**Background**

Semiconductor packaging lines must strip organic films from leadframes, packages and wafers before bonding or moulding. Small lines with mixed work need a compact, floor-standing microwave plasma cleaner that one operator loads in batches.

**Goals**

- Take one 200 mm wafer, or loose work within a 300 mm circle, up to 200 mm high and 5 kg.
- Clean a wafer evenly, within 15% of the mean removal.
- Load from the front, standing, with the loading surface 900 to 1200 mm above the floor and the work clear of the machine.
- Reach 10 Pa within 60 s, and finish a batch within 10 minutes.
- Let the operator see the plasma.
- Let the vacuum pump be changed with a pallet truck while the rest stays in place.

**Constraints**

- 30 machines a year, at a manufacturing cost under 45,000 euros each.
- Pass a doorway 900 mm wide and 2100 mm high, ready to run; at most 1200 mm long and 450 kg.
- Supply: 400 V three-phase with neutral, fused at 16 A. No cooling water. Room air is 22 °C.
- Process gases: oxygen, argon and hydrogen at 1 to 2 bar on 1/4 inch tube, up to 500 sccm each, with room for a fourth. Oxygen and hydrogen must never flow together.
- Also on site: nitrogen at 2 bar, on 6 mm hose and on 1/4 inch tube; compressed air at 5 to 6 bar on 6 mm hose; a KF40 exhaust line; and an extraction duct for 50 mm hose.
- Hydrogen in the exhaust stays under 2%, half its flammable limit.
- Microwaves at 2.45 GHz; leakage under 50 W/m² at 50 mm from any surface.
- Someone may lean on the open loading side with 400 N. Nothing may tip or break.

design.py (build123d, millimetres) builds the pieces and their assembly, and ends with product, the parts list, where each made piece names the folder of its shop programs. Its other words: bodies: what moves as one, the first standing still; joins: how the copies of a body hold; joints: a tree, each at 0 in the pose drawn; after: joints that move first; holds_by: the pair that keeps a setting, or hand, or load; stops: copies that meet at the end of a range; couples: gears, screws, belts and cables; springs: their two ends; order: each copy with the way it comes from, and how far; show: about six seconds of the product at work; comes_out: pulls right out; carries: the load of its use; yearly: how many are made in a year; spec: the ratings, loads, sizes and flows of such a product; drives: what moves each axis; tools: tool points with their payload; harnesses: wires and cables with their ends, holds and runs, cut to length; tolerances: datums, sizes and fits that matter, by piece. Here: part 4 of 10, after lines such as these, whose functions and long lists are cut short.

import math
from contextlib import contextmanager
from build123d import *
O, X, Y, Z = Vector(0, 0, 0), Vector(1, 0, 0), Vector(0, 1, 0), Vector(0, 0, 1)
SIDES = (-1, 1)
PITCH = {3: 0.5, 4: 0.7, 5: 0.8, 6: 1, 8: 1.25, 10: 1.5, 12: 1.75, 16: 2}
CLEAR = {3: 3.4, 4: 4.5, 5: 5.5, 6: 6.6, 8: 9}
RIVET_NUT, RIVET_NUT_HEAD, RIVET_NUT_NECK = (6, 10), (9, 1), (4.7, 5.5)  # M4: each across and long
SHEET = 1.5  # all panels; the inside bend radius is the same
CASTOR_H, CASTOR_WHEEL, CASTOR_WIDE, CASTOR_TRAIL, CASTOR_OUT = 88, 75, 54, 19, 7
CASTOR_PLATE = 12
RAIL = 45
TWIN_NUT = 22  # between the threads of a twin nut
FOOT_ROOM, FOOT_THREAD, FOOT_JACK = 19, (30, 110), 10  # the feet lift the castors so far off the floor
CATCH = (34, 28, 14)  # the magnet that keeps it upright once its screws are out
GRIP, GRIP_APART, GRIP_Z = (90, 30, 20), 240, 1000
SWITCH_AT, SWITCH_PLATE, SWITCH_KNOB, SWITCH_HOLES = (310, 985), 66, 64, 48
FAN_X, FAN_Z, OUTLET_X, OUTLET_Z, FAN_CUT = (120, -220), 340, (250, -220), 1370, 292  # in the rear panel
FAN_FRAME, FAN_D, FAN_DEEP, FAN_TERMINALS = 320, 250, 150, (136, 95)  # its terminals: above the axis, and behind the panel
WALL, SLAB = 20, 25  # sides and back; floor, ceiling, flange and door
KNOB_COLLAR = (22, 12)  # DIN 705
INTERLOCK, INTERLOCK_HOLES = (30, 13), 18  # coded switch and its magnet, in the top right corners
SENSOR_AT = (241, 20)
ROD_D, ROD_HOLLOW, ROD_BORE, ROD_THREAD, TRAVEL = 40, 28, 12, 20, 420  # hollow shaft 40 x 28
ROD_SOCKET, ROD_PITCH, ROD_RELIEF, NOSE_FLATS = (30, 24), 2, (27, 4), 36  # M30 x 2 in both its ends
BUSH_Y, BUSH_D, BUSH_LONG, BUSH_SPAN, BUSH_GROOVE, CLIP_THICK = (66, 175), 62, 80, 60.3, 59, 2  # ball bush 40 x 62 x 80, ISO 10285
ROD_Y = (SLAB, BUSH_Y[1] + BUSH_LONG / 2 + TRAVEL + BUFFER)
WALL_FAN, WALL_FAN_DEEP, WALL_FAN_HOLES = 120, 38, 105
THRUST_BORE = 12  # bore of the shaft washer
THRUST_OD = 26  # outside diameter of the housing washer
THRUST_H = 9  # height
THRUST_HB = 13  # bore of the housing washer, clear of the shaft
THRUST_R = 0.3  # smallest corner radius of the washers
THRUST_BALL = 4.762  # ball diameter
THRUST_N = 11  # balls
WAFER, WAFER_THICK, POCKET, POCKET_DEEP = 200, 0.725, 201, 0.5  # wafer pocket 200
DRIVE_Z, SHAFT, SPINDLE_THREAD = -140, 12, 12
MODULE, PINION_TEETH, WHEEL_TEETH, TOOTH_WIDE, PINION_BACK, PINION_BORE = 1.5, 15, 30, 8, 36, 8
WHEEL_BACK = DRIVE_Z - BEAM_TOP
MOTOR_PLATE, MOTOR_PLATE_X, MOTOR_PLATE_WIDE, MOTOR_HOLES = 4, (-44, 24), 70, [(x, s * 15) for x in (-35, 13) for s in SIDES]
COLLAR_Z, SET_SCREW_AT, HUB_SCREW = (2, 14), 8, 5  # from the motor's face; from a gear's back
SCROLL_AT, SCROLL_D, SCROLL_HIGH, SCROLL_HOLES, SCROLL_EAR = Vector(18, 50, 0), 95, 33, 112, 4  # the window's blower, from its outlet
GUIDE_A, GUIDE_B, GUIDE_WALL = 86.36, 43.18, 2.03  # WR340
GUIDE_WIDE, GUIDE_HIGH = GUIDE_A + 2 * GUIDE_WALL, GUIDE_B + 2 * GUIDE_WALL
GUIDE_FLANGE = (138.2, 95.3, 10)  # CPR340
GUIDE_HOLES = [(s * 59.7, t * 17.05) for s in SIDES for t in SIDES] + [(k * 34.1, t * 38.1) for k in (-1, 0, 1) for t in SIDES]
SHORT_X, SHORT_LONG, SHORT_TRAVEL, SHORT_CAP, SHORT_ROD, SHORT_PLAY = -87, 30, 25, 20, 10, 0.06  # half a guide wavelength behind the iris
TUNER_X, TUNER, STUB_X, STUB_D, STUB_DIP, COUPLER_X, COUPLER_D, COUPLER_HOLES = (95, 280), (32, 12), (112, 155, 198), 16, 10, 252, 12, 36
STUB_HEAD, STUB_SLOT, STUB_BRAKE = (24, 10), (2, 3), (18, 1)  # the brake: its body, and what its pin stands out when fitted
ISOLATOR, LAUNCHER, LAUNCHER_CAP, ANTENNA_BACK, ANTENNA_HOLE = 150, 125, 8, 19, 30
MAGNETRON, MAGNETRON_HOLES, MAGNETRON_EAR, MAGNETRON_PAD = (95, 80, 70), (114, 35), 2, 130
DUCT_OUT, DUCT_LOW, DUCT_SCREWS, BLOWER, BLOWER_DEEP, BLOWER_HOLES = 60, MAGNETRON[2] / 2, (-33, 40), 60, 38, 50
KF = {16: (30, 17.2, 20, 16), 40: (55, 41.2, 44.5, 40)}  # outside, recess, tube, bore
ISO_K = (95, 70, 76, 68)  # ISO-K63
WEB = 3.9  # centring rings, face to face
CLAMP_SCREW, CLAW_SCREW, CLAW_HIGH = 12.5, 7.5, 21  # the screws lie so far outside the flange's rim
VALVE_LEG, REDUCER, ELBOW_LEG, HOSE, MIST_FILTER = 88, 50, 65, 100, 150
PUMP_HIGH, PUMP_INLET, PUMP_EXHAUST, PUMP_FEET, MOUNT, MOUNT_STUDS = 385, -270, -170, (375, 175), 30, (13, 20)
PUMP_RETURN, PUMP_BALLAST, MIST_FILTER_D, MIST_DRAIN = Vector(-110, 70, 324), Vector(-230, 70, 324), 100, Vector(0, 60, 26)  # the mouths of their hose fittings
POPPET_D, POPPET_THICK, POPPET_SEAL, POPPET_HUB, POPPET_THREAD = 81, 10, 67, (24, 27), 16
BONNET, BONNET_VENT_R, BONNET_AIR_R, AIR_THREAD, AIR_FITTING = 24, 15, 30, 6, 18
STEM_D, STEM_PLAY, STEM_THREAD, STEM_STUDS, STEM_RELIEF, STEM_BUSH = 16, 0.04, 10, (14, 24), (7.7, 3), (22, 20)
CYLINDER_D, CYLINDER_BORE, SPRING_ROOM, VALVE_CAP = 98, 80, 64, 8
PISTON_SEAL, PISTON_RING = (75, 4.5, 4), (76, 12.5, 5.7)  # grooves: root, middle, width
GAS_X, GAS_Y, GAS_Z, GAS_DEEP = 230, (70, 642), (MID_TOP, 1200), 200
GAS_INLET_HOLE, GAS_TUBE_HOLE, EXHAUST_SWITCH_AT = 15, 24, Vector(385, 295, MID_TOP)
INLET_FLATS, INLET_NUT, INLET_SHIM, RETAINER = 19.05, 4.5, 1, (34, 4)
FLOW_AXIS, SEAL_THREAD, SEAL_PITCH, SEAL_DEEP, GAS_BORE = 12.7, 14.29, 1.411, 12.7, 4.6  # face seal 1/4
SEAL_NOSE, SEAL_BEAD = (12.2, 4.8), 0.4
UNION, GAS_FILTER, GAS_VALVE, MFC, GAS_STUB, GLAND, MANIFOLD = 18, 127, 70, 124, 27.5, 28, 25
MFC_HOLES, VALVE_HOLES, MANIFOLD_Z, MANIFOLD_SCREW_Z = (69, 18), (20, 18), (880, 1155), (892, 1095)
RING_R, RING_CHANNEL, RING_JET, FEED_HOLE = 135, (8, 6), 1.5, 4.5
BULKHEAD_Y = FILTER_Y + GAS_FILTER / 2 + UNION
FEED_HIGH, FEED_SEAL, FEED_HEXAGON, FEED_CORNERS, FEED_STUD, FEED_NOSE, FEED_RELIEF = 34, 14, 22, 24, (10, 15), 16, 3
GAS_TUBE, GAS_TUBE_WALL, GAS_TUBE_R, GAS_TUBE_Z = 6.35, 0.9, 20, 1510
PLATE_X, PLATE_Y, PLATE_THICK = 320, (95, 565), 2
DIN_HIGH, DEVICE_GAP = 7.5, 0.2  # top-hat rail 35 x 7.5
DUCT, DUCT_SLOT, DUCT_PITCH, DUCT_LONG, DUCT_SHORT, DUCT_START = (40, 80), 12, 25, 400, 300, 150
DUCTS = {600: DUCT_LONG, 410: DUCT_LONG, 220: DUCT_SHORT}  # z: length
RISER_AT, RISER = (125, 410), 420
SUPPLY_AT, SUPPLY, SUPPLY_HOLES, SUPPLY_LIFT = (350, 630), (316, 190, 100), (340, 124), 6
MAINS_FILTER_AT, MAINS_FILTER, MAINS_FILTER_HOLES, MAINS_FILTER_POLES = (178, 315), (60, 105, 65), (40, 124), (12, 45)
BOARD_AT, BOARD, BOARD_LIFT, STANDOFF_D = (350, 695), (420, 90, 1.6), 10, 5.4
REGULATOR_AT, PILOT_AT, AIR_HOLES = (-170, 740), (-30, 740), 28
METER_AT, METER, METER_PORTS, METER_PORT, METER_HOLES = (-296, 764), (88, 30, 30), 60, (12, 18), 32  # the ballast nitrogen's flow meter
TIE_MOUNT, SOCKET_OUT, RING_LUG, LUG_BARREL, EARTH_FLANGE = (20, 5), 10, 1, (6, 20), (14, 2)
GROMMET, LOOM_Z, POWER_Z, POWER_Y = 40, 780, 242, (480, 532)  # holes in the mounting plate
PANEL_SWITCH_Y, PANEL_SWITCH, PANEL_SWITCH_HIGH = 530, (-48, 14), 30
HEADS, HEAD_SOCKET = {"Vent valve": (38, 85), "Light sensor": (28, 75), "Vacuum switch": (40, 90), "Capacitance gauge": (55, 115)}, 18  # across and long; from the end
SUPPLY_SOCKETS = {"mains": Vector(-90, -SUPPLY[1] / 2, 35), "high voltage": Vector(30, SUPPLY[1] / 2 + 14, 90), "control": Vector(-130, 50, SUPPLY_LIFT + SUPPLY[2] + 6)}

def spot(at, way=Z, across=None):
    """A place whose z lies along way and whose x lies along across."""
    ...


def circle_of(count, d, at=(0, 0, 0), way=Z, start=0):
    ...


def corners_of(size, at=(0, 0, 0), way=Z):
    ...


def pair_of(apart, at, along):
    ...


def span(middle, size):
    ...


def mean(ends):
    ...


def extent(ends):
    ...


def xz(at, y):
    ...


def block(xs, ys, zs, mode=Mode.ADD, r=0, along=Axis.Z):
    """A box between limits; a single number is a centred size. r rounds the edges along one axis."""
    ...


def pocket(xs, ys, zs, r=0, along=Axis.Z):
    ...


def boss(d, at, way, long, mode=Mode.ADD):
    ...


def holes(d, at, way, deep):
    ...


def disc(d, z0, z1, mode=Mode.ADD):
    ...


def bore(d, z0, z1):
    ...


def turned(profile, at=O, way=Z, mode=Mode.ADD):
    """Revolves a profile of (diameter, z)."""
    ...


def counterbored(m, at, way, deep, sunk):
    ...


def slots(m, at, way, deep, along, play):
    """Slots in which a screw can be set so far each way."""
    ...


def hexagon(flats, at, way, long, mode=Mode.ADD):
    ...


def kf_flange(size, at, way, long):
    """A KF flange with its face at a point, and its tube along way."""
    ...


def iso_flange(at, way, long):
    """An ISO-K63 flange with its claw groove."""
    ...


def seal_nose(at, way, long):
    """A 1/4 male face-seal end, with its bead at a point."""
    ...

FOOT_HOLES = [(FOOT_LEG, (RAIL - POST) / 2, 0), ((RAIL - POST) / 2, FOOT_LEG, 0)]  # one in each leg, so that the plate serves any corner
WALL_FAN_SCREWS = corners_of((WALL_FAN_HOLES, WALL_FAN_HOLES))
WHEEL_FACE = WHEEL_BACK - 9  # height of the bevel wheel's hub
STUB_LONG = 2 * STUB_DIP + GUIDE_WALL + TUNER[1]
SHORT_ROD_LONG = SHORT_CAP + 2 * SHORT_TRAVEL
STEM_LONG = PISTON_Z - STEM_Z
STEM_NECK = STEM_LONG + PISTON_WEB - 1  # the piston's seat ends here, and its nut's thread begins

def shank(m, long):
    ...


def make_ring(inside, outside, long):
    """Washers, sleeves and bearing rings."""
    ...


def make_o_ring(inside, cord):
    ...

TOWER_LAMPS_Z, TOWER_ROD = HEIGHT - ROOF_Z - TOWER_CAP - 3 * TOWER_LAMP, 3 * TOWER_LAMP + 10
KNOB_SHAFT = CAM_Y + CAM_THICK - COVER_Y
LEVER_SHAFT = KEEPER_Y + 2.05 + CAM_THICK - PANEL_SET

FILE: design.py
def make_circlip():
    r = BUSH_GROOVE / 2
    with BuildPart() as p:
        boss(BUSH_GROOVE + 9, Y * -1.5, Z, CLIP_THICK)
        block(18, (r - 3, r + 7.5), (0, CLIP_THICK), r=1.5)
        bore(BUSH_GROOVE, 0, CLIP_THICK)
        pocket(6, (0, BUSH_D), (0, CLIP_THICK))
        holes(2.5, pair_of(12, Y * (r + 3.5), X), Z, CLIP_THICK)
    return p.part


def thrust_helper(bore, outside):
    with BuildPart() as washer:
        Cylinder(outside / 2, (THRUST_H - 0.55 * THRUST_BALL) / 2, align=(Align.CENTER, Align.CENTER, Align.MIN))
        Cylinder(bore / 2, THRUST_H, mode=Mode.SUBTRACT)
        fillet(washer.edges().filter_by(GeomType.CIRCLE).group_by(Axis.Z)[0], THRUST_R)
        with Locations((0, 0, THRUST_H / 2 + 0.02 * THRUST_BALL - 0.02)):
            Torus((THRUST_BORE + THRUST_OD) / 4, 0.52 * THRUST_BALL, mode=Mode.SUBTRACT)  # the groove that the balls run in
    return washer.part


def make_thrust_housing_washer():
    return thrust_helper(THRUST_HB, THRUST_OD)


def make_thrust_balls():
    with BuildPart() as balls:
        Cylinder((THRUST_BORE + THRUST_OD) / 4 + 0.58 * THRUST_BALL, 0.35 * THRUST_BALL)  # the cage
        Cylinder((THRUST_BORE + THRUST_OD) / 4 - 0.58 * THRUST_BALL, THRUST_H, mode=Mode.SUBTRACT)
        with PolarLocations((THRUST_BORE + THRUST_OD) / 4, THRUST_N):
            Sphere(THRUST_BALL / 2)
    return Pos(0, 0, THRUST_H / 2) * balls.part


def make_thrust_shaft_washer():
    return Location((0, 0, THRUST_H), (180, 0, 0)) * thrust_helper(THRUST_BORE, THRUST_OD - 0.2)


def make_knob_collar():
    with BuildPart() as p:
        add(make_ring(SHAFT, *KNOB_COLLAR))
        holes(6, Z * (KNOB_COLLAR[1] / 2), X, KNOB_COLLAR[0])
    return p.part


def make_interlock_block():
    with BuildPart() as p:
        block(INTERLOCK[0], SLAB - 1, (0, INTERLOCK[1]), r=1.5)
        counterbored(3, pair_of(INTERLOCK_HOLES, Z * INTERLOCK[1], X), -Z, INTERLOCK[1], 3)
    return p.part


def make_door_sensor():
    with BuildPart() as p:
        turned([(0, 0), (12, 0), (12, 45), (10.5, 45), (10.5, 60), (8, 60), (8, 52), (0, 52)])
    return p.part


def make_eye_bolt():
    with BuildPart() as p:
        shank(8, 13)
        disc(20, 0, 6)
        with Locations(spot(Z * 18, Y)):
            Torus(14, 4)
    return p.part


def make_gear_motor():
    with BuildPart() as p:
        block((-40, 18), 40, (-33, 0), r=3)
        boss(31.5, (-40, 4, -16.5), -X, 52)
        boss(28, (-92, 4, -16.5), -X, 18)  # encoder
        disc(13, 0, 1)
        bore(8.06, 1, -28)
        holes(4, [(*q, 0) for q in MOTOR_HOLES], -Z, 7)
    return p.part


def make_gear_motor_shaft():
    with BuildPart() as p:
        disc(8, -27.9, 15)
        pocket((3, 5), 10, (3, 15))
    return p.part


def make_lip_seal():
    with BuildPart() as p:
        turned([(14, 0), (22, 0), (22, 7), (19.5, 7), (19.5, 1.5), (16, 1.5), (15.5, 6), (13, 6), (SHAFT, 5), (SHAFT, 4.4)])
    return p.part


def bevel_gear(teeth, mate, apex, hub, inside, first_tooth):
    """Straight bevel gear, 20 degrees; its back lies on z = 0, its cone's apex above."""
    cone, r = math.atan2(teeth, mate), MODULE * teeth / 2
    small, back_r, angle = 1 - TOOTH_WIDE * math.sin(cone) / r, r / math.cos(cone), math.radians(20)

    def point(h, side=0, scale=1):
        there = math.acos(min(1, back_r * math.cos(angle) / (back_r + h)))
        half = (math.pi * MODULE / 4 - 0.06) / back_r + math.tan(angle) - angle - math.tan(there) + there
        rise = (back_r + h) * math.cos(half * side) - back_r
        return Vector(r + rise * math.cos(cone), side * (back_r + h) * math.sin(half), rise * math.sin(cone) - r / math.tan(cone)) * scale + Z * apex

    flank = [k * MODULE for k in (-1.4, -0.5, 0, 0.5, 1)]
    rim = [point(-2.2 * MODULE), point(-1.25 * MODULE), point(-1.25 * MODULE, 0, small)]
    with BuildPart() as p:
        face = min(rim[2].Z, WHEEL_FACE) if teeth > mate else rim[2].Z
        turned([(inside, 0), (16, 0), (16, 1), (hub, 1.5), (hub, rim[0].Z), *[(2 * q.X, q.Z) for q in rim[teeth < mate:]], (2 * rim[2].X - 0.2, face), (inside, face)])
        tooth = Solid.make_loft([Wire.make_polygon([point(h, s, scale) for s in SIDES for h in flank[::s]]) for scale in (0.995, small + 0.005)], True)
        with PolarLocations(0, teeth, first_tooth):
            add(tooth)
        holes(4, Z * HUB_SCREW, X, hub)
    return p.part


def make_bevel_pinion():
    return bevel_gear(PINION_TEETH, WHEEL_TEETH, PINION_BACK, 18, PINION_BORE, 90)


def make_bevel_wheel():
    return bevel_gear(WHEEL_TEETH, PINION_TEETH, WHEEL_BACK, 24, SHAFT, 180 / WHEEL_TEETH - 90)


def make_wafer():
    with BuildPart() as p:
        with BuildSketch():
            Circle(WAFER / 2)
            with Locations((0, -WAFER / 2)):
                RegularPolygon(1, 4, mode=Mode.SUBTRACT)
        extrude(amount=WAFER_THICK)
    return p.part


def make_isolator():
    wide, high, thick = GUIDE_FLANGE
    with BuildPart() as p:
        block((0, ISOLATOR), GUIDE_WIDE + 8, GUIDE_HIGH + 12)
        for xs in ((0, thick), (ISOLATOR - thick, ISOLATOR)):
            block(xs, wide, high, r=6, along=Axis.X)
            holes(6, [(xs[0], *q) for q in GUIDE_HOLES], X, thick)
        boss(85, (ISOLATOR / 2, 0, -46), Z, 92)  # magnets
        block(span(ISOLATOR / 2, 92), (0, 210), 50)  # air-cooled load
        for y in range(85, 210, 15):
            block(span(ISOLATOR / 2, 110), span(y, 3), 86)
        pocket((0, ISOLATOR), GUIDE_A, GUIDE_B)
    return p.part


def make_coupler():
    with BuildPart() as p:
        block(COUPLER_HOLES + 10, 26, (0, 4), r=3)
        turned([(0, -14), (11.8, -14), (11.8, 0), (22, 0), (22, 22), (9.6, 22), (9.6, 34), (0, 34)])
        holes(CLEAR[4], pair_of(COUPLER_HOLES, (0, 0, 0), X), Z, 4)
    return p.part


def make_short_knob():
    with BuildPart() as p:
        turned([(6, 0), (16, 0), (16, 6), (24, 8), (24, 16), (20, 18), (0, 18), (0, 12), (6, 12)])
    return p.part


MAGNETRON_SIDE_HOLES = [q for s in SIDES for q in pair_of(DUCT_SCREWS[1], (s * MAGNETRON[0] / 2, DUCT_SCREWS[0], -DUCT_LOW), Z)]


def make_magnetron():
    wide, long, high = MAGNETRON
    with BuildPart() as p:
        block(wide, long, (-high, 0))  # yoke
        pocket(wide - 8, long, (4 - high, -4))
        block(126, 50, (-MAGNETRON_EAR, 0), r=4)
        for z in range(-53, -16, 6):
            block(wide - 16, long - 4, span(z, 0.8))  # cooling fins
        turned([(0, -high), (56, -high), (56, -56), (40, -56), (40, -14), (56, -14), (56, 0), (17, 0), (17, 26), (14, 26), (14, 38), (0, 38)])  # magnets, anode, antenna
        block(70, 70, (-high - 42, -high), r=4)  # filter box
        block(30, (35, 52), span(-high - 22, 18))  # feed-through with the two filament tabs
        holes(CLEAR[5], corners_of(MAGNETRON_HOLES), -Z, MAGNETRON_EAR)
        for q in MAGNETRON_SIDE_HOLES:
            holes(4, q, X * -math.copysign(1, q.X), 4)
        boss(16, (-wide / 2, 12, -35), -X, 12)  # thermostat
    return p.part


def make_terminal_boot():
    with BuildPart() as p:
        block(36, 24, (-15, 36), r=3)
        pocket(28.4, 17, (-15, 36))  # stretched 6% over the feed-through
    return p.part


def impeller(d, z0, z1):
    """A fan's hub and blades, drawn fast in the frame."""
    disc(0.45 * d, z0, z1)
    with PolarLocations(0.36 * d, 7):
        with Locations(Location((0, 0, (z0 + z1) / 2), (40, 0, 0))):
            Box(0.3 * d, 0.26 * d, 1.5)


def make_blower():
    with BuildPart() as p:
        block(BLOWER, BLOWER, (0, BLOWER_DEEP), r=4)
        bore(BLOWER - 5, 0, BLOWER_DEEP)
        impeller(BLOWER - 5, 3, BLOWER_DEEP - 3)
        holes(CLEAR[3], corners_of((BLOWER_HOLES, BLOWER_HOLES)), Z, BLOWER_DEEP)
    return p.part


def make_wall_fan():
    d, guard = WALL_FAN - 5, (WALL_FAN_DEEP - 1.5, WALL_FAN_DEEP)
    with BuildPart() as p:
        block(WALL_FAN, WALL_FAN, (0, WALL_FAN_DEEP), r=5)
        bore(d, 0, WALL_FAN_DEEP)
        impeller(d, 3, WALL_FAN_DEEP - 5)
        for ring in range(30, d, 14):
            turned([(ring, guard[0]), (ring + 3, guard[0]), (ring + 3, guard[1]), (ring, guard[1])])
        block(WALL_FAN, 2, guard)
        block(2, WALL_FAN, guard)
        holes(CLEAR[4], WALL_FAN_SCREWS, Z, WALL_FAN_DEEP)
    return p.part


def make_window_blower():
    """The origin lies under the middle of its outlet, which looks toward -y."""
    ears = circle_of(2, SCROLL_HOLES, SCROLL_AT, start=135)
    with BuildPart() as p:
        boss(SCROLL_D, SCROLL_AT, Z, SCROLL_HIGH)
        block(58, (0, SCROLL_AT.Y), (0, SCROLL_HIGH))
        boss(20, ears, Z, SCROLL_EAR)
        holes(CLEAR[4], ears, Z, SCROLL_EAR)
        pocket(55, (0, SCROLL_AT.Y), (2, SCROLL_HIGH - 4))
        holes(SCROLL_D - 4, SCROLL_AT + Z * 2, Z, SCROLL_HIGH - 6)
        holes(62, SCROLL_AT + Z * 2, Z, SCROLL_HIGH)  # inlet
        with Locations(SCROLL_AT):
            disc(40, 2, 24)
            with PolarLocations(34, 18):
                Box(8, 1, SCROLL_HIGH - 6, align=(Align.CENTER, Align.CENTER, Align.MIN))  # the wheel is drawn fast in its scroll
    return p.part


def make_thermostat():
    with BuildPart() as p:
        shank(4, 6)
        hexagon(17, O, Z, 4)
        disc(16, 4, 16)
    return p.part


def make_exhaust_switch():
    """Its nipple senses the gas box; the diaphragm's other side is open to the cabinet."""
    with BuildPart() as p:
        turned([(4, -10), (12, -10), (12, 0), (44, 0), (44, 22), (38, 26), (0, 26), (0, 4), (4, 4)])
    return p.part


def make_panel_grip():
    wide, high, deep = GRIP
    with BuildPart() as p:
        block(wide + 10, high + 10, (0, 2), r=5)
        block(wide - 0.2, high - 0.2, (-deep, 0), r=2)
        block(wide + 1, 12, (-SHEET - 2, -SHEET))  # catches
        pocket(wide - 4, high - 4, (2 - deep, 2), 2)
    return p.part


def grille():
    block(FAN_FRAME, FAN_FRAME, (0, 7), r=5)
    block(FAN_CUT - 0.2, FAN_CUT - 0.2, (-37, 0))
    block(FAN_CUT + 1, 40, (-SHEET - 2, -SHEET))  # catches
    pocket(FAN_CUT - 6, FAN_CUT - 6, (-34, 0))
    bore(FAN_D, -30, -37)
    with GridLocations(140, 16, 2, 17):
        pocket(134, 9, (-1, 7))


def make_outlet_filter():
    with BuildPart() as p:
        grille()
    return p.part


def make_filter_fan():
    with BuildPart() as p:
        grille()
        turned([(FAN_D, -37), (FAN_D + 12, -37), (FAN_D + 12, -FAN_DEEP), (FAN_D, -FAN_DEEP)])
        impeller(FAN_D, 10 - FAN_DEEP, -55)
        block(30, span(1 - FAN_TERMINALS[0], 12), span(-FAN_TERMINALS[1], 30))
    return p.part


def make_panel_switch():
    with BuildPart() as p:
        block(PANEL_SWITCH, 31, (0, PANEL_SWITCH_HIGH), r=2)
        boss(8, Z * (PANEL_SWITCH_HIGH / 2), X, RAIL / 2)  # plunger, pressed in by the panel
        holes(CLEAR[4], pair_of(TWIN_NUT, O, Y), Z, PANEL_SWITCH_HIGH)
    return p.part


def make_panel_catch():
    long, wide, high = CATCH
    with BuildPart() as p:
        block((RAIL / 2 - long, RAIL / 2 - 1), wide, (0, high), r=2)
        for z in span(high / 2, 6):
            block((0, RAIL / 2), wide - 6, span(z, 1.5))  # pole plates
        slots(5, [O], Z, high, X, 2)
    return p.part


PUMP_GLAND = Vector(170, 74, 290)


def make_pump():
    axis = Z * 175
    with BuildPart() as p:
        block((-365, -20), 220, (50, 310), r=25, along=Axis.X)  # oil box
        for z in range(95, 280, 30):
            block((-345, -40), 250, span(z, 6))
        boss(44, (-365, 0, 150), -X, 10)  # sight glass
        boss(30, (-330, 60, 310), Z, 14)  # filler
        boss(12, [PUMP_RETURN, PUMP_BALLAST], -Z, 15)
        holes(6, [PUMP_RETURN, PUMP_BALLAST], -Z, 13)
        boss(170, axis - X * 20, X, 80)
        turned([(0, 60), (200, 60), (200, 75), (180, 75), (180, 290), (194, 290), (194, 360), (170, 375), (0, 375)], axis, X)  # motor
        block((120, 220), 100, (255, 310), r=6)  # terminal box
        boss(22, PUMP_GLAND, -Y, 24)
        block(PUMP_FEET[0] + 40, 120, (0, 95))
        for s in SIDES:
            block(span(s * PUMP_FEET[0] / 2, 40), PUMP_FEET[1] + 40, (0, 8))
        holes(CLEAR[8], corners_of(PUMP_FEET), Z, 8)
        for x in (PUMP_INLET, PUMP_EXHAUST):
            kf_flange(40, (x, 0, PUMP_HIGH), -Z, 80)
            holes(KF[40][3], (x, 0, 315), -Z, 115)
        holes(60, (PUMP_INLET - 30, 0, 195), X, PUMP_EXHAUST - PUMP_INLET + 60)  # the stages
    return p.part


def make_pump_mount():
    with BuildPart() as p:
        disc(8, -MOUNT_STUDS[0], MOUNT + MOUNT_STUDS[1])
        disc(40, 0, MOUNT)
    return p.part


def make_piston_ring():
    root, _, wide = PISTON_RING
    with BuildPart() as p:
        add(make_ring(root, CYLINDER_BORE - 0.06, wide - 0.2))
        pocket((0, CYLINDER_BORE), 2, (0, wide))
    return p.part


def make_air_fitting():
    with BuildPart() as p:
        disc(5, -4, 0)
        hexagon(12, (0, 0, 0), Z, 8)
        disc(11.5, 8, AIR_FITTING)
        bore(2.5, -4, AIR_FITTING)
        bore(6, 4, AIR_FITTING)
    return p.part


def make_reducer():
    with BuildPart() as p:
        iso_flange((0, 0, 0), Z, 14)
        turned([(ISO_K[3], 14), (ISO_K[2], 14), (KF[40][2], 34), (KF[40][3], 34)])
        kf_flange(40, Z * REDUCER, -Z, REDUCER - 34)
    return p.part


def make_elbow():
    r = 45
    with BuildPart() as p:
        with BuildSketch(Plane.XY.offset(ELBOW_LEG - r)):
            Circle(KF[40][2] / 2)
            Circle(KF[40][3] / 2, mode=Mode.SUBTRACT)
        revolve(axis=Axis((r, 0, ELBOW_LEG - r), Y), revolution_arc=90)
        kf_flange(40, (0, 0, 0), Z, ELBOW_LEG - r)
        kf_flange(40, (ELBOW_LEG, 0, ELBOW_LEG), -X, ELBOW_LEG - r)
    return p.part


def make_bellows_hose():
    end, count, wall = 17, 7, 0.4
    folds = [(51 if k % 2 else KF[40][3] + 2 * wall, end + k * (HOSE / 2 - end) / count) for k in range(2 * count + 1)]
    with BuildPart() as p:
        kf_flange(40, (0, 0, 0), Z, end + 0.5)
        turned([*folds, *[(d - 2 * wall, z) for d, z in folds[::-1]]])
        kf_flange(40, Z * HOSE, -Z, end + 0.5)
    return p.part


def make_mist_filter():
    with BuildPart() as p:
        disc(MIST_FILTER_D, 22, MIST_FILTER - 22)
        fillet(p.edges().filter_by(GeomType.CIRCLE), 8)
        bore(KF[40][3], 0, MIST_FILTER)
        kf_flange(40, (0, 0, 0), Z, 22)
        kf_flange(40, Z * MIST_FILTER, -Z, 22)
        block(14, (MIST_FILTER_D / 2 - 2, MIST_DRAIN.Y + 7), (MIST_DRAIN.Z + 8, MIST_DRAIN.Z + 22))  # oil drain
        boss(12, MIST_DRAIN, Z, 8)
        holes(6, MIST_DRAIN, Z, 13)
    return p.part


CENTRING = {16: (16, 17, 18, 5), 40: (40, 41, 42, 5), 63: (67, 69.7, 75, 5.33)}  # bore, lips, O-ring's inside and cord


def make_centring_ring(size):
    inside, lips, web, _ = CENTRING[size]
    with BuildPart() as p:
        disc(lips, -4, 4)
        disc(web, *span(0, WEB))
        bore(inside, -4, 4)
    return p.part


def make_centring_seal(size):
    return make_o_ring(*CENTRING[size][2:])


def make_clamp_jaw(size):
    outside, _, tube, _ = KF[size]
    flank = [(d, WEB / 2 + 3 + (outside - d) / 2 * math.tan(math.radians(15))) for d in (tube + 2.5, outside + 4)]
    with BuildPart() as p:
        turned([*flank, *[(d, -z) for d, z in flank[::-1]], (tube + 2.5, -8), (outside + 15, -8), (outside + 15, 8), (tube + 2.5, 8)])
        for s, d in zip(SIDES, (5, CLEAR[5])):
            block((s * (outside / 2 + 3.5), s * (outside / 2 + CLAMP_SCREW + 5)), 18, 16)
            holes(d, X * (s * (outside / 2 + CLAMP_SCREW)), Y, 9)
        pocket(200, (-60, 0.5), 20)
    return p.part


def make_claw(hole):
    """x = 0 is the flange's rim, z = 0 the middle of the joint."""
    with BuildPart() as p:
        block((-6.8, 15.5), 18, (1, CLAW_HIGH))
        pocket((-3.6, 0.8), 18, (0, 14.3))
        pocket((-7, 0), 18, (0, 10 + WEB / 2))
        holes(hole, X * CLAW_SCREW, Z, CLAW_HIGH)
    return p.part


def head_socket(d, long):
    boss(12, (0, -d / 2 - SOCKET_OUT, long - HEAD_SOCKET), Y, SOCKET_OUT + 5)


def make_gauge_head(d, long):
    """A gauge, switch or sensor on a KF16 flange."""
    with BuildPart() as p:
        kf_flange(16, (0, 0, 0), Z, 30)
        turned([(0, 30), (d - 2, 30), (d, 31), (d, long - 1), (d - 2, long), (0, long)])
        head_socket(d, long)
    return p.part


def make_vent_valve():
    """Seat, coil and sintered inlet filter lie in line."""
    with BuildPart() as p:
        kf_flange(16, (0, 0, 0), Z, 24)
        turned([(5, 24), (34, 24), (34, 46), (38, 46), (38, 88), (14, 88), (14, 94), (22, 94), (22, 120), (0, 120), (0, 116), (5, 116)])
        head_socket(*HEADS["Vent valve"])
    return p.part


def gas_block(long, body, wide, feet):
    """A part of a gas line: the flow runs along x, FLOW_AXIS above its base."""
    block(body, wide, (0, 2 * FLOW_AXIS + 4))
    for s in SIDES:
        seal_nose((s * long / 2, 0, FLOW_AXIS), X * -s, (long - body) / 2)
        holes(4, (s * feet[0] / 2, s * feet[1] / 2, 0), Z, 7)
    holes(GAS_BORE, (-long / 2, 0, FLOW_AXIS), X, long)


def make_flow_controller():
    with BuildPart() as p:
        gas_block(MFC, 80, 38, MFC_HOLES)
        block(78, 37, (26, 134), r=3, along=Axis.Y)
        block(12.5, 31, (134, 140))  # D-sub 9
    return p.part


def make_needle_valve():
    with BuildPart() as p:
        gas_block(MFC, 80, 28, MFC_HOLES)
        turned([(0, 28), (16, 28), (16, 50), (24, 50), (24, 68), (0, 70)])
    return p.part


def make_gas_valve():
    with BuildPart() as p:
        gas_block(GAS_VALVE, 34, 28, VALVE_HOLES)
        disc(27, 28, 72)  # coil
        disc(8, 72, 82)  # M8 socket
    return p.part


def make_gas_filter():
    with BuildPart() as p:
        disc(20, *span(0, GAS_FILTER - 34))
        bore(GAS_BORE, *span(0, GAS_FILTER))
        for s in SIDES:
            seal_nose(Z * (s * GAS_FILTER / 2), Z * -s, 17)
    return p.part


def make_gas_union():
    end = UNION / 2 + SEAL_DEEP
    with BuildPart() as p:
        disc(12, -2, 2)
        for s in SIDES:
            hexagon(19.05, Z * (s * end), Z * -s, 20.6)
            bore(SEAL_THREAD, s * UNION / 2, s * end)
        bore(GAS_BORE, -end, end)
    return p.part


def make_gas_stub():
    with BuildPart() as p:
        hexagon(15.9, Z * 5, Z, GAS_STUB - 20.7)
        disc(9.5, 0, 5)
        seal_nose(Z * GAS_STUB, -Z, 15.7)
        bore(GAS_BORE, 0, GAS_STUB)
    return p.part


def make_gas_cap():
    with BuildPart() as p:
        hexagon(19.05, Z * -SEAL_DEEP, Z, 20.6)
        bore(SEAL_THREAD, -SEAL_DEEP, 0)
    return p.part


def make_gas_gland():
    with BuildPart() as p:
        add(make_gas_cap())
        disc(GAS_TUBE, 0, GLAND)
        bore(GAS_BORE, 0, GLAND)
    return p.part


INLET_WALL = GAS_Y[1] + INLET_SHIM - BULKHEAD_Y


def make_gas_inlet():
    """Its nut clamps it in the box's wall, on a shim that suits the line's length."""
    wall = INLET_WALL
    with BuildPart() as p:
        seal_nose((0, 0, 0), Z, wall)
        hexagon(INLET_FLATS, Z * wall, Z, 6)
        disc(11.1, wall, wall + 11)
        hexagon(14.3, Z * (wall + 10), Z, 12)  # 1/4 inch compression nut
        bore(GAS_BORE, 0, wall + 22)
        bore(GAS_TUBE, wall + 7, wall + 22)
    return p.part


def make_inlet_nut():
    with BuildPart() as p:
        hexagon(INLET_FLATS, O, Z, INLET_NUT)
        bore(SEAL_THREAD, 0, INLET_NUT)
    return p.part


def make_tube_grommet(hole, tube):
    with BuildPart() as p:
        turned([(tube, 2), (hole + 5, 2), (hole + 5, 0), (hole, 0), (hole, -SHEET), (hole + 3, -SHEET), (hole + 1, -SHEET - 2), (tube, -SHEET - 2)])
    return p.part


def make_tube_grommet_half():
    """Two of them close round the gas tube once it is welded and in place."""
    with BuildPart() as p:
        add(make_tube_grommet(GAS_TUBE_HOLE, GAS_TUBE))
        split(bisect_by=Plane.ZX)
    return p.part


def make_din_rail(long):
    with BuildPart() as p:
        block(long, 27, (0, DIN_HIGH))
        block(long, 35, (DIN_HIGH - 1, DIN_HIGH))
        pocket(long, 25, (1, DIN_HIGH))
        holes(CLEAR[4], pair_of(long - 16, (0, 0, 0), X), Z, 1)
    return p.part


def make_rail_device(wide, high, deep, poles):
    """A device on a top-hat rail 35, with a row of terminals above and below; z = 0 is the rail's face."""
    with BuildPart() as p:
        block(wide, high, (-3, 0.7 * deep))
        block(wide, min(45, high - 20), (0, deep - 3))
        pocket(wide, 35, (-1, 0))
        pocket(wide, 33.8, (-3, 0))
        for s in SIDES:
            holes(min(6, 0.6 * wide / poles), [((k + 0.5) * wide / poles - wide / 2, s * high / 2, 0.5 * deep) for k in range(poles)], Y * -s, 8)
    return p.part


def make_wire_duct(long):
    wide, high = DUCT
    with BuildPart() as p:
        block(long, wide, (0, high))
        pocket(long, wide - 3, (2, high))
        with GridLocations(0, wide, 1, 2):
            pocket(long, 1, (high - 5, high - 3))  # the lid catches here
        with GridLocations(DUCT_PITCH, 0, long // DUCT_PITCH - 1, 1):
            pocket(DUCT_SLOT, wide, (8, high))
        holes(CLEAR[4], pair_of(long - 60, (0, 0, 0), X), Z, 2)
    return p.part


def make_riser_duct():
    """Its fingers are broken out where the other ducts meet it."""
    with BuildPart() as p:
        add(make_wire_duct(RISER))
        for z in DUCTS:
            pocket(span(z - RISER_AT[1], DUCT[0] + 4), (-DUCT[0], 0), (8, DUCT[1]))
    return p.part


def make_duct_lid(long):
    wide, high = DUCT
    with BuildPart() as p:
        block(long, wide + 2.4, (high - 5, high + 1.5))
        pocket(long, wide, (high - 3, high))
        pocket(long, wide - 1, (high - 5, high))
    return p.part


def make_tie_mount():
    wide, high = TIE_MOUNT
    with BuildPart() as p:
        block(wide, wide, (0, 2), r=2)
        block(9, 7, (0, high))
        pocket(5, 7, (2, high - 1.4))
    return p.part


def make_grommet():
    d, t = GROMMET, PLATE_THICK
    with BuildPart() as p:
        turned([(d - 3, 2), (d + 6, 2), (d + 6, 0), (d, 0), (d, -t), (d + 3, -t), (d + 1, -t - 2), (d - 3, -t - 2), (d - 5, -t), (d - 5, 0)])
    return p.part


def make_magnetron_supply():
    long, wide, high = SUPPLY
    top = SUPPLY_LIFT + high
    with BuildPart() as p:
        block(long, wide, (SUPPLY_LIFT, top), r=3)
        for s in SIDES:
            with GridLocations(0, SUPPLY_HOLES[1], 1, 2):  # feet
                block((s * (long / 2 - 6), s * (SUPPLY_HOLES[0] / 2 + 8)), 24, (0, 2))
                block(span(s * (long / 2 - 5), 2), 24, (0, SUPPLY_LIFT))
        holes(CLEAR[5], corners_of(SUPPLY_HOLES), Z, 2)
        with GridLocations(12, 0, 16, 1):
            pocket(5, 120, (top - 2, top))  # vents
        boss(22, SUPPLY_SOCKETS["high voltage"], -Y, 14)
        with Locations(SUPPLY_SOCKETS["mains"]):
            pocket(30, (-18, 0), 22)  # C20 inlet
        with Locations(SUPPLY_SOCKETS["control"]):
            block(31, 12.5, (-6, 0))  # D-sub 9
    return p.part


def make_mains_filter():
    (wide, long, high), (pitch, up) = MAINS_FILTER, MAINS_FILTER_POLES
    with BuildPart() as p:
        block(wide, long, (0, high), r=3)
        block(wide - 4, MAINS_FILTER_HOLES[1] + 12, (0, 1))
        holes(CLEAR[4], corners_of(MAINS_FILTER_HOLES), Z, 1)
        for s in SIDES:
            holes(5, [((k - 1.5) * pitch, s * long / 2, up) for k in range(4)], Y * -s, 8)
    return p.part


def make_board_standoff():
    """Its hexagon head, which is pressed flush into the plate's back, is left off."""
    with BuildPart() as p:
        disc(STANDOFF_D + 0.04, -PLATE_THICK, 0)
        disc(STANDOFF_D - 0.04, 0, BOARD_LIFT)
        bore(3, -PLATE_THICK, BOARD_LIFT)
    return p.part


def make_wall_fitting(thread, flats, out, long, inside):
    """A gland, union or socket that a nut holds in a sheet."""
    with BuildPart() as p:
        hexagon(flats, (0, 0, 0), Z, 5)
        turned([(0, -long), (thread, -long), (thread, 0), (flats - 2, 0), (flats - 2, out - 2), (flats - 5, out), (0, out)])
        bore(inside, -long, out)
    return p.part


def make_data_socket():
    with BuildPart() as p:
        hexagon(27, (0, 0, 0), Z, 5)
        turned([(0, -28), (22, -28), (22, 0), (25, 0), (25, 10), (22, 12), (0, 12)])
        for zs in ((-28, -14), (-2, 12)):
            pocket(11.9, 6.9, zs)  # RJ45, IEC 60603-7
    return p.part


def make_rod_bush():
    """A barb grips the bore."""
    with BuildPart() as p:
        turned([(ROD_BORE - 1, 1), (ROD_BORE + 3, 1), (ROD_BORE + 3, 0), (ROD_BORE, 0), (ROD_BORE, -4), (ROD_BORE + 0.2, -4), (ROD_BORE, -6), (ROD_BORE, -8), (ROD_BORE - 2, -8), (ROD_BORE - 2, 0)])
    return p.part


def make_air_regulator():
    with BuildPart() as p:
        block(40, 40, (0, 46), r=3)
        turned([(0, -95), (26, -90), (34, -75), (34, 0), (28, 0), (28, 55), (0, 55)], Z * 25, Y)  # bowl and knob
        disc(36, 46, 62)  # gauge and pressure switch
        boss(8, Z * 54, X, 26)  # M8 socket
        boss(13, (-38, 0, 25), X, 76)
        holes(6, (-38, 0, 25), X, 76)
        holes(4, pair_of(AIR_HOLES, (0, 0, 0), X), Z, 10)
    return p.part


def make_pilot_valve():
    with BuildPart() as p:
        block(50, 18, (0, 28))
        block((25, 62), 22, (2, 40), r=2)  # coil
        boss(8, (44, 0, 40), Z, SOCKET_OUT)  # M8 socket
        boss(12, (0, -26, 16), Y, 52)
        holes(6, (0, -26, 16), Y, 52)
        holes(4, pair_of(AIR_HOLES, (0, 0, 0), X), Z, 10)
    return p.part


def make_ballast_meter():
    """x points up; its two fittings and the contact's socket pass through the service plate."""
    (high, wide, deep), (d, long), ports = METER, METER_PORT, pair_of(METER_PORTS, O, X)
    with BuildPart() as p:
        block(high, wide, (0, deep), r=2)
        boss(18, ports[1] + Z * deep, Z, 18)  # the needle valve lies at the outlet, and keeps the pump's suction from the tube
        boss(d, ports, -Z, long)
        boss(8, O, -Z, SHEET + SOCKET_OUT)  # M8 socket
        holes(6, [q - Z * long for q in ports], Z, long + deep - 10)
        holes(8, (-METER_PORTS / 2 - 5, 0, deep - 10), X, METER_PORTS + 10)  # the float's tube
        with Locations((10, 0, deep)), GridLocations(5, 0, 10, 1):
            Box(0.5, 12, 0.6, mode=Mode.SUBTRACT)  # scale
        holes(4, pair_of(METER_HOLES, O, X), Z, 10)
    return p.part


# ---- The list of pieces

PIECES = {}
PAINT, SATIN, HARD = "#c2c3c2 paint", "aluminium", "grey anodised"


def made(material, finish, *names):
    for name in names:
        PIECES[name] = {"folder": name.lower().replace(" ", "_"), "material": material, "finish": finish}


def bought(name, what, material, finish, grams, threads=()):
    PIECES[name] = {"bought": what, "material": material, "finish": finish, "grams": grams, **({"threads": list(threads)} if threads else {})}
    return name


def thread(d, at, way, long, male=False, pitch=None):
    return [{"male": male, "d": d, "pitch": pitch or PITCH[d], "from": list(Vector(q)), "to": list(Vector(q) + way * long)} for q in (at if isinstance(at, list) else [at])]


def nose_thread(bead, way, long=15.7):
    return thread(SEAL_THREAD, Vector(bead) + way * SEAL_NOSE[1], way, long - SEAL_NOSE[1], True, SEAL_PITCH)


def nut_thread(bead, way):
    return thread(SEAL_THREAD, bead, way, SEAL_DEEP, pitch=SEAL_PITCH)


def spigot_thread(at, way):
    return thread(ROD_SOCKET[0], at + way * ROD_RELIEF[1], way, ROD_SOCKET[1] - ROD_PITCH - ROD_RELIEF[1], True, ROD_PITCH)


def line_threads(long, feet):
    return [t for s in SIDES for t in nose_thread((s * long / 2, 0, FLOW_AXIS), X * -s) + thread(4, (s * feet[0] / 2, s * feet[1] / 2, 0), Z, 7)]


made("aluminium 6063-T6", SATIN, "Post", "Latch post", "Base rail", "Base side rail", "Pump bearer", "Middle rail", "Bearer", "Top rail", "Top side rail", "Chamber stand", "Handle", "Applicator guide", "Launcher guide", "Wall cooler")
made("steel DC01", PAINT, "Front panel", "Side panel", "Rear panel", "Roof", "Door cover", "Service plate", "Front stay")
made("galvanised steel DX51D", "zinc steel", "Floor sheet", "Mounting plate", "Air duct")
made("stainless steel 304", "stainless", "Castor plate", "Drip tray", "Keeper", "Panel cam", "Door cam", "Stop washer", "Viewport screen", "Gas box", "Gas box lid", "Gas box strip", "Gas box spigot", "Cable arm", "Cable trough", "Cable ladder", "Launcher stay", "Short rod",
     "Inlet retainer", "Rod nose", "Stop screw")
made("stainless steel 316L", "stainless", "Gas feed", "Manifold", "Gas tube", "Drive shaft", "Drive collar", "Spindle", "Bearing spacer", "Outer spacer", "Poppet", "Valve bellows", "Bonnet", "Valve stem")
made("aluminium 5083", HARD, "Chamber floor", "Chamber ceiling", "Chamber left wall", "Chamber right wall", "Chamber back", "Chamber flange", "Pump stub", "Pump flange", "Gauge stub", "Valve body")
made("aluminium 6061-T6", HARD, "Door plate", "Gas ring", "Tray heel", "Tray arm", "Tray beam", "Pedestal", "Gear case", "Turntable", "Sliding short", "Valve cylinder")
made("aluminium 6061-T6", SATIN, "Corner plate", "Guide block", "Cover spacer", "Viewport clamp", "Viewport bezel", "Motor plate", "Seal housing", "Pivot block", "Exhaust bulkhead", "Valve foot", "Controller foot",
     "Window flange", "Saddle", "Guide flange", "Tuner block", "Short cap", "Launcher cap", "Magnetron pad", "Gas plate", "Valve piston", "Valve cap", "Stub guard", "Pump runner", "Runner stop")
made("aluminium 5052-H32", HARD, "Port screen", "Load tray")
made("aluminium 5052-H32", SATIN, "Cooler hood")
made("hardened shaft steel", "chrome", "Guide rod")
made("spring steel", "blackened steel", "Valve spring")
made("brass C360", "brass", "Tuning stub")
made("brass C360", "nickel", "Door strike")  # the stainless cam would gall on stainless
made("quartz glass", "clear", "Quartz window")
made("borosilicate glass 3.3", "clear", "Viewport glass")
made("PC", "clear", "UV filter")
made("PTFE", "white plastic", "Window cushion", "Viewport cushion")
made("PEEK", "#b9a88a plastic", "Pedestal bush")
made("rubber PU", "black rubber", "Stop buffer")  # 70 Shore A
made("silicone", "red rubber", "Window pad")  # 50 Shore A
made("UHMW-PE", "white plastic", "Pump slide")
made("FR4", "green plastic", "Interface board")
PIECES["Guide rod"]["threads"] = [t for y, s in zip(ROD_Y, SIDES) for t in thread(ROD_SOCKET[0], Z * y, Z * -s, ROD_SOCKET[1], pitch=ROD_PITCH)]
PIECES["Rod nose"]["threads"] = thread(ROD_THREAD, Z * (2 - SLAB), -Z, 14, True, 1.5) + spigot_thread(Z * ROD_Y[0], Z)
PIECES["Stop screw"]["threads"] = spigot_thread(O, -Z)
PIECES["Tuning stub"]["threads"] = thread(STUB_D, O, Z, STUB_LONG - 2, True, 1)
PIECES["Tuner block"]["threads"] = thread(STUB_D, [X * (x - mean(TUNER_X)) for x in STUB_X], Z, TUNER[1], pitch=1)
PIECES["Short rod"]["threads"] = thread(6, O, -Z, 12, True) + thread(6, Z * SHORT_ROD_LONG, Z, 10, True)

PIECES["Castor plate"]["threads"] = thread(16, FOOT_HOLES, Z, CASTOR_PLATE) + thread(12, (-CASTOR_OUT, -CASTOR_OUT, 0), Z, CASTOR_PLATE)
PIECES["Gas feed"]["threads"] = nose_thread(Z * FEED_HIGH, -Z, FEED_NOSE) + thread(FEED_STUD[0], Z * -FEED_RELIEF, -Z, FEED_STUD[1] - FEED_RELIEF, True)
PIECES["Chamber ceiling"]["threads"] = thread(FEED_STUD[0], Y * -RING_R, -Z, FEED_STUD[1] + 2.5)
PIECES["Chamber flange"]["threads"] = thread(12, xz(SENSOR_AT, 0), Y, SLAB, pitch=1)
PIECES["Sliding short"]["threads"] = thread(6, X * -SHORT_LONG, X, 14)
PIECES["Poppet"]["threads"] = thread(STEM_THREAD, Z * POPPET_HUB[1], -Z, POPPET_THREAD)
PIECES["Valve stem"]["threads"] = thread(STEM_THREAD, Z * -STEM_STUDS[0], Z, STEM_STUDS[0] - STEM_RELIEF[1], True) + thread(STEM_THREAD, Z * STEM_NECK, Z, STEM_LONG + STEM_STUDS[1] - STEM_NECK, True)

STEEL, STAINLESS, PURE, BLACK, FKM = ("zinc steel", "zinc steel"), ("stainless steel 304", "stainless"), ("stainless steel 316L", "stainless"), ("PA6", "black plastic"), ("rubber FKM", "black rubber")
unit = "heavy-duty twin-wheel castor 75, M12 x 15, 150 kg"  # too weak for a lean on the open drawer: before release a type for at least 300 kg, still to be chosen, must replace it; a furniture castor of the size bears only 75 kg
bought("Castor stem", unit, *STEEL, 65, thread(12, O, Z, 15, True))
bought("Castor body", unit, *BLACK, 130)
bought("Castor wheels", unit, *BLACK, 220)
unit = "levelling foot M16 x 80, base 62, 600 kg"
bought("Foot stud", unit, *STEEL, 185, thread(16, Z * FOOT_THREAD[0], Z, extent(FOOT_THREAD), True))
bought("Foot base", unit, *BLACK, 35)
unit = "signal tower 75 mm, red, amber, green, on a tube, LED 24 V 3 W"
bought("Tower stand", unit, "PC", "black plastic", 260, thread(4, Z * TOWER_LAMPS_Z, -Z, 14))
for colour, shade in (("green", "#10261a"), ("amber", "#d8560c"), ("red", "#8c0808")):
    bought(f"Tower {colour} lamp", unit, "PC", shade + " plastic", 65)
bought("Tower cap", unit, "PC", "black plastic", 40, thread(4, Z * -TOWER_ROD, Z, 12, True))
bought("Stop collar", "guard collar 92 for a 22 mm emergency stop", "PA6", "#d8920a plastic", 35)
unit = "emergency stop 22 mm, mushroom 40, twist release, 2 NC, for a guard collar"
bought("Stop button body", unit, *BLACK, 20, thread(22, O, -Z, 14, True, 1.5))
bought("Stop button head", unit, "PA6", "#c80a08 plastic", 14)
bought("Stop contacts", unit, *BLACK, 30, thread(22, Z * -SHEET, -Z, 12.5, pitch=1.5))
unit = "main switch 3-pole 32 A 400 V, red knob on yellow plate 66 x 66"
bought("Main switch plate", unit, "ABS", "#e8c070 plastic", 25)
bought("Main switch knob", unit, "PA6", "#a00506 plastic", 35)
bought("Main switch body", unit, *BLACK, 170, thread(4, corners_of((SWITCH_HOLES, SWITCH_HOLES), Z * -SHEET), -Z, 12))
unit = "quarter-turn latch with detent, bar knob, rose 62, long shaft"
bought("Door latch housing", unit, *BLACK, 40, thread(22, O, -Z, 14, True, 1.5))
bought("Door knob", unit, *STAINLESS, 230, thread(5, Z * -KNOB_SHAFT, Z, 12))
unit = "thrust ball bearing 51101, 12 x 26 x 9"
for part, grams in (("housing washer", 8.1), ("balls", 5.5), ("shaft washer", 8.4)):
    bought(f"Thrust bearing {part}", unit, "bearing steel 100Cr6", "steel", grams)
bought("Knob collar", "setting collar 12 x 22 x 12, DIN 705 A", *STAINLESS, 24, thread(6, (SHAFT / 2, 0, KNOB_COLLAR[1] / 2), X, (KNOB_COLLAR[0] - SHAFT) / 2))
unit = "quarter-turn latch with detent, lever 66, rose 39"
bought("Panel latch housing", unit, *BLACK, 18, thread(22, O, -Z, 14, True, 1.5))
bought("Panel lever", unit, "zinc", "black paint", 130, thread(5, Z * -LEVER_SHAFT, Z, 12))
unit = "rear-mounted touch computer 10.4 inch, resistive, 24 V 25 W"
bought("Touch computer", unit, "steel and electronics", "zinc steel", 1900)
bought("Touch glass", unit, "glass", "#767578 plastic", 125)
bought("USB socket", "USB-A panel socket with lead, square bezel, M16 x 1", "PA6", "#3a3436 plastic", 12, thread(16, O, -Z, 28, True, 1))
bought("Ball bush", "self-aligning linear ball bush 40 x 62 x 80, 6500 N running, 5700 N at rest", "bearing steel 100Cr6", "steel", 400)  # to be ordered by this rating
bought("Circlip", "shaft circlip DIN 471 62 x 2, groove 59 x 2.15", "spring steel", "blackened steel", 14)
PIECES["Circlip"]["flexible"] = True
bought("Door switch", "coded magnetic safety switch 30 x 24 x 13, 2 NO, 24 V", *BLACK, 20)
bought("Door magnet", "coded magnet for a safety switch 30 x 24 x 13", *BLACK, 18)
bought("Door sensor", "inductive proximity switch M12 x 1, flush, 4 mm, factor 1, PNP 24 V", "brass", "nickel", 28, thread(12, O, Z, 45, True, 1))  # its target is aluminium
bought("Rivet nut", "blind rivet nut M4, flat head, sheet 0.5-3, steel", *STEEL, 1.4, thread(4, Z * -RIVET_NUT_NECK[1], -Z, RIVET_NUT[1] - RIVET_NUT_NECK[1]))
bought("Eye bolt", "lifting eye bolt M8, DIN 580", *STEEL, 55, thread(8, O, -Z, 13, True))
for name in ("Spindle washer", "Cam washer"):
    bought(name, "large washer 5.3 x 15 x 1.2, ISO 7093", *STAINLESS, 1.5)
bought("Door seal", "O-ring 518 x 5.33, FKM 60 Shore A", *FKM, 68)
bought("Mesh gasket", "shielding gasket 4.8 round, knitted wire on a hollow silicone core, 1730 long", "silicone", "nickel", 45)
bought("Screen gasket", "shielding gasket ring 103 x 4, knitted wire on a silicone core", "silicone", "nickel", 8)
bought("Contact spring", "canted coil contact spring for a turning shaft of 12, coil 1.8, wire 0.2, silver plated", "stainless spring steel 301", "nickel", 0.3)
bought("Switch pin", "plain weld pin 6 x 18, ISO 13918 UT", "mild steel S235", "copper plated steel", 4)
PIECES["Dowel pin"] = {"bought": "ISO2338 5x16", "material": "stainless steel 304", "finish": "stainless"}
unit = "worm gear motor with encoder 24 V 15 W, 60 rpm, 1 N m, 58 x 40, shaft 8 mm"
bought("Gear motor", unit, "zinc alloy", "zinc alloy", 410, thread(4, [(*q, 0) for q in MOTOR_HOLES], -Z, 7))
bought("Gear motor shaft", unit, "steel", "steel", 17)
bought("Lip seal", "rotary shaft seal 12 x 22 x 7, FKM", *FKM, 4)
for place, what in (("Shaft", "BEARING 6001"), ("Table", "hybrid ball bearing 6001, stainless, dry running for vacuum")):
    bought(f"{place} bearing inner", what, "stainless steel 440C", "steel", 7)
    bought(f"{place} bearing outer", what, "stainless steel 440C", "steel", 15)
bought("Bevel pinion", "bevel gear m1.5, 15 teeth, for 2:1, bore 8", *STAINLESS, 35, thread(4, (4, 0, HUB_SCREW), X, 5))
bought("Bevel wheel", "bevel gear m1.5, 30 teeth, for 2:1, bore 12", "PEEK", "#b9a88a plastic", 14, thread(4, (6, 0, HUB_SCREW), X, 6))
bought("Wafer", "silicon wafer 200 mm", "silicon", "chrome", 53)
PIECES["Wafer"]["prop"] = True
bought("Isolator", "waveguide isolator WR340, 2.45 GHz 1.5 kW, air-cooled load", "aluminium", "black anodised", 3200, thread(6, [(x, *q) for x in (0, ISOLATOR - GUIDE_FLANGE[2]) for q in GUIDE_HOLES], X, GUIDE_FLANGE[2]))
bought("Coupler", "loop directional coupler 60 dB with detector diode, BNC", "brass", "nickel", 95)
bought("Short knob", "knob 24, M6", "bakelite", "black plastic", 10, thread(6, O, Z, 12))
bought("Stub brake", "spring plunger M5 x 18 with a POM pin and a locking patch, 5 to 18 N", *STAINLESS, 2, thread(5, O, -Z, STUB_BRAKE[0], True))
bought("Magnetron", "magnetron 2.45 GHz, 1200 W out, 4 kV, air cooled, with mesh washer and thermostat", "steel, copper and ferrite", "zinc steel", 1200,
       [t for q in MAGNETRON_SIDE_HOLES for t in thread(4, q, X * -math.copysign(1, q.X), 4)])
bought("Terminal boot", "insulating boot for a magnetron's feed-through, 10 kV", "silicone", "red rubber", 19)
bought("Blower", "high-pressure fan 60 x 60 x 38, 24 V 18 W, 105 m3/h, 800 Pa", *BLACK, 130)
bought("Window blower", "radial fan 97 x 95 x 33, 24 V 18 W, 55 m3/h, 600 Pa", *BLACK, 180)
bought("Wall fan", "axial fan 120 x 120 x 38 with finger guard, 24 V 11 W, 235 m3/h, 150 Pa", *BLACK, 390)
bought("Chamber thermostat", "screw-in thermostat M4 with leads, opens at 60 C, 24 V 2 A", "brass and bakelite", "brass", 12, thread(4, O, -Z, 6, True))
bought("Exhaust switch", "differential pressure switch M12 x 1, closes at 50 Pa of suction, 24 V", *BLACK, 45, thread(12, O, -Z, 10, True, 1))
bought("Panel grip", "recessed grip, snap-in, cut-out 90 x 30", "ABS", "light grey plastic", 18)
bought("Filter fan", "filter fan 320 x 320, flat grille, snap-in, cut-out 292, 640 m3/h, 230 V 115 W", "ABS", "light grey plastic", 3200)
bought("Outlet filter", "outlet filter 320 x 320, flat grille, snap-in, cut-out 292", "ABS", "light grey plastic", 835)
bought("Panel switch", "cover interlock switch, plunger, 2 forced contacts, 24 V", *BLACK, 95)
bought("Panel catch", "magnetic door catch for profile 45, 40 N, with a slot for M5", "PA6 and ferrite", "black plastic", 28)
bought("Pump", "two-stage vane pump 65 m3/h, KF40, PFPE oil, gas ballast and oil return fittings, 400 V 2200 W", "aluminium and cast iron", "grey paint", 84300)
bought("Pump mount", "rubber mount 40 x 30, studs M8 x 13 and 20", "rubber NR", "black rubber", 90, thread(8, O, -Z, MOUNT_STUDS[0], True) + thread(8, Z * MOUNT, Z, MOUNT_STUDS[1], True))
bought("Stem bush", "sintered bronze bush 16 x 22 x 20, ISO 2795", "sintered bronze", "bronze", 25)
bought("Piston ring", "split guide ring 80 x 76 x 5.5", "PTFE", "white plastic", 6)
PIECES["Piston ring"]["flexible"] = True
PIECES["Piston nut"] = {"bought": "ISO7040 M10"}
PIECES["Locking nut M8"] = {"bought": "ISO7040 M8"}
bought("Air fitting", "push-in fitting M5 with sealing ring, for a hose of 6", "brass", "nickel", 9, thread(5, O, -Z, 4, True))
bought("Reducer", "conical reducer ISO-K63 to KF40, 50 long", *STAINLESS, 430)
bought("Elbow", "radius elbow KF40, 90 degrees, legs 65", *STAINLESS, 300)
bought("Bellows hose", "vacuum bellows hose KF40, 100 long", "stainless steel 316", "stainless", 121)
bought("Mist filter", "inline oil mist filter KF40 with oil drain", "aluminium", "aluminium", 700)
for size, label, ring, seal in ((16, "KF16", 2, 2.5), (40, "KF40", 6, 5.4), (63, "ISO63", 37, 9.5)):
    unit = f"stainless centring ring {label} with FKM O-ring {CENTRING[size][2]} x {CENTRING[size][3]}"
    bought(f"{label} ring", unit, *STAINLESS, ring)
    bought(f"{label} seal", unit, *FKM, seal)
for size, jaw in ((16, 20), (40, 33)):
    bought(f"KF{size} clamp jaw", f"half of a bolted clamp KF{size}, for two screws M5", "aluminium", "aluminium", jaw, thread(5, (-KF[size][0] / 2 - CLAMP_SCREW, 0.5, 0), Y, 8.5))
bought("Claw", "plain claw of a double clamp for ISO-K63 to 100, M8", *STAINLESS, 40)
bought("Threaded claw", "threaded claw of a double clamp for ISO-K63 to 100, M8", *STAINLESS, 41, thread(8, (CLAW_SCREW, 0, 1), Z, CLAW_HIGH - 1))
bought("Capacitance gauge", "capacitance manometer KF16, 1 mbar, 24 V 1 W", "stainless steel 304", "grey paint", 340)
bought("Vacuum switch", "vacuum safety switch KF16, 10 mbar, two separate contacts, 24 V", *STAINLESS, 190)
bought("Light sensor", "photodiode behind a quartz window, KF16", *STAINLESS, 110)
bought("Vent valve", "solenoid vent valve KF16 with inlet filter, shut at rest, 24 V 7 W", *STAINLESS, 450)
bought("Flow controller", "mass flow controller 1/4 face seal, 500 sccm, 24 V 4 W", *PURE, 880, line_threads(MFC, MFC_HOLES))
bought("Needle valve", "purge metering block with needle valve, 1/4 face seal, 124 long", *PURE, 580, line_threads(MFC, MFC_HOLES))
bought("Gas valve", "gas solenoid valve 1/4 face seal, shut at rest, 24 V 3 W", *PURE, 330, line_threads(GAS_VALVE, VALVE_HOLES))
bought("Gas filter", "gas line filter 1/4 face seal, 127 long", *PURE, 130, [t for s in SIDES for t in nose_thread(Z * (s * GAS_FILTER / 2), Z * -s)])
bought("Gas union", "swivel female union 1/4 face seal, with two gaskets", *PURE, 65, [t for s in SIDES for t in nut_thread(Z * (s * UNION / 2), Z * s)])
bought("Gas stub", "male weld connector 1/4 face seal", *PURE, 28, nose_thread(Z * GAS_STUB, -Z))
bought("Gas cap", "cap 1/4 face seal, with gasket", *PURE, 34, nut_thread(O, -Z))
bought("Gas gland", "weld gland with female nut and gasket, 1/4 face seal", *PURE, 35, nut_thread(O, -Z))
bought("Gas inlet", "bulkhead connector 1/4 inch compression to 1/4 face seal, 9/16-18", *PURE, 55, nose_thread(O, Z, INLET_WALL))
bought("Inlet nut", "bulkhead nut 9/16-18", *PURE, 5.5, thread(SEAL_THREAD, O, Z, INLET_NUT, pitch=SEAL_PITCH))
bought("Inlet shim", "laminated shim washer 14.5 x 19 x 1, peeled to fit", *STAINLESS, 0.9)
bought("Tube grommet half", "half of a split grommet for a hole of 24 in sheet of 1.5, bore 6.35", "rubber EPDM", "black rubber", 1.6)
bought("Long device rail", "top-hat rail 35 x 7.5, 390 long", *STEEL, 135)
bought("Short device rail", "top-hat rail 35 x 7.5, 350 long", *STEEL, 120)
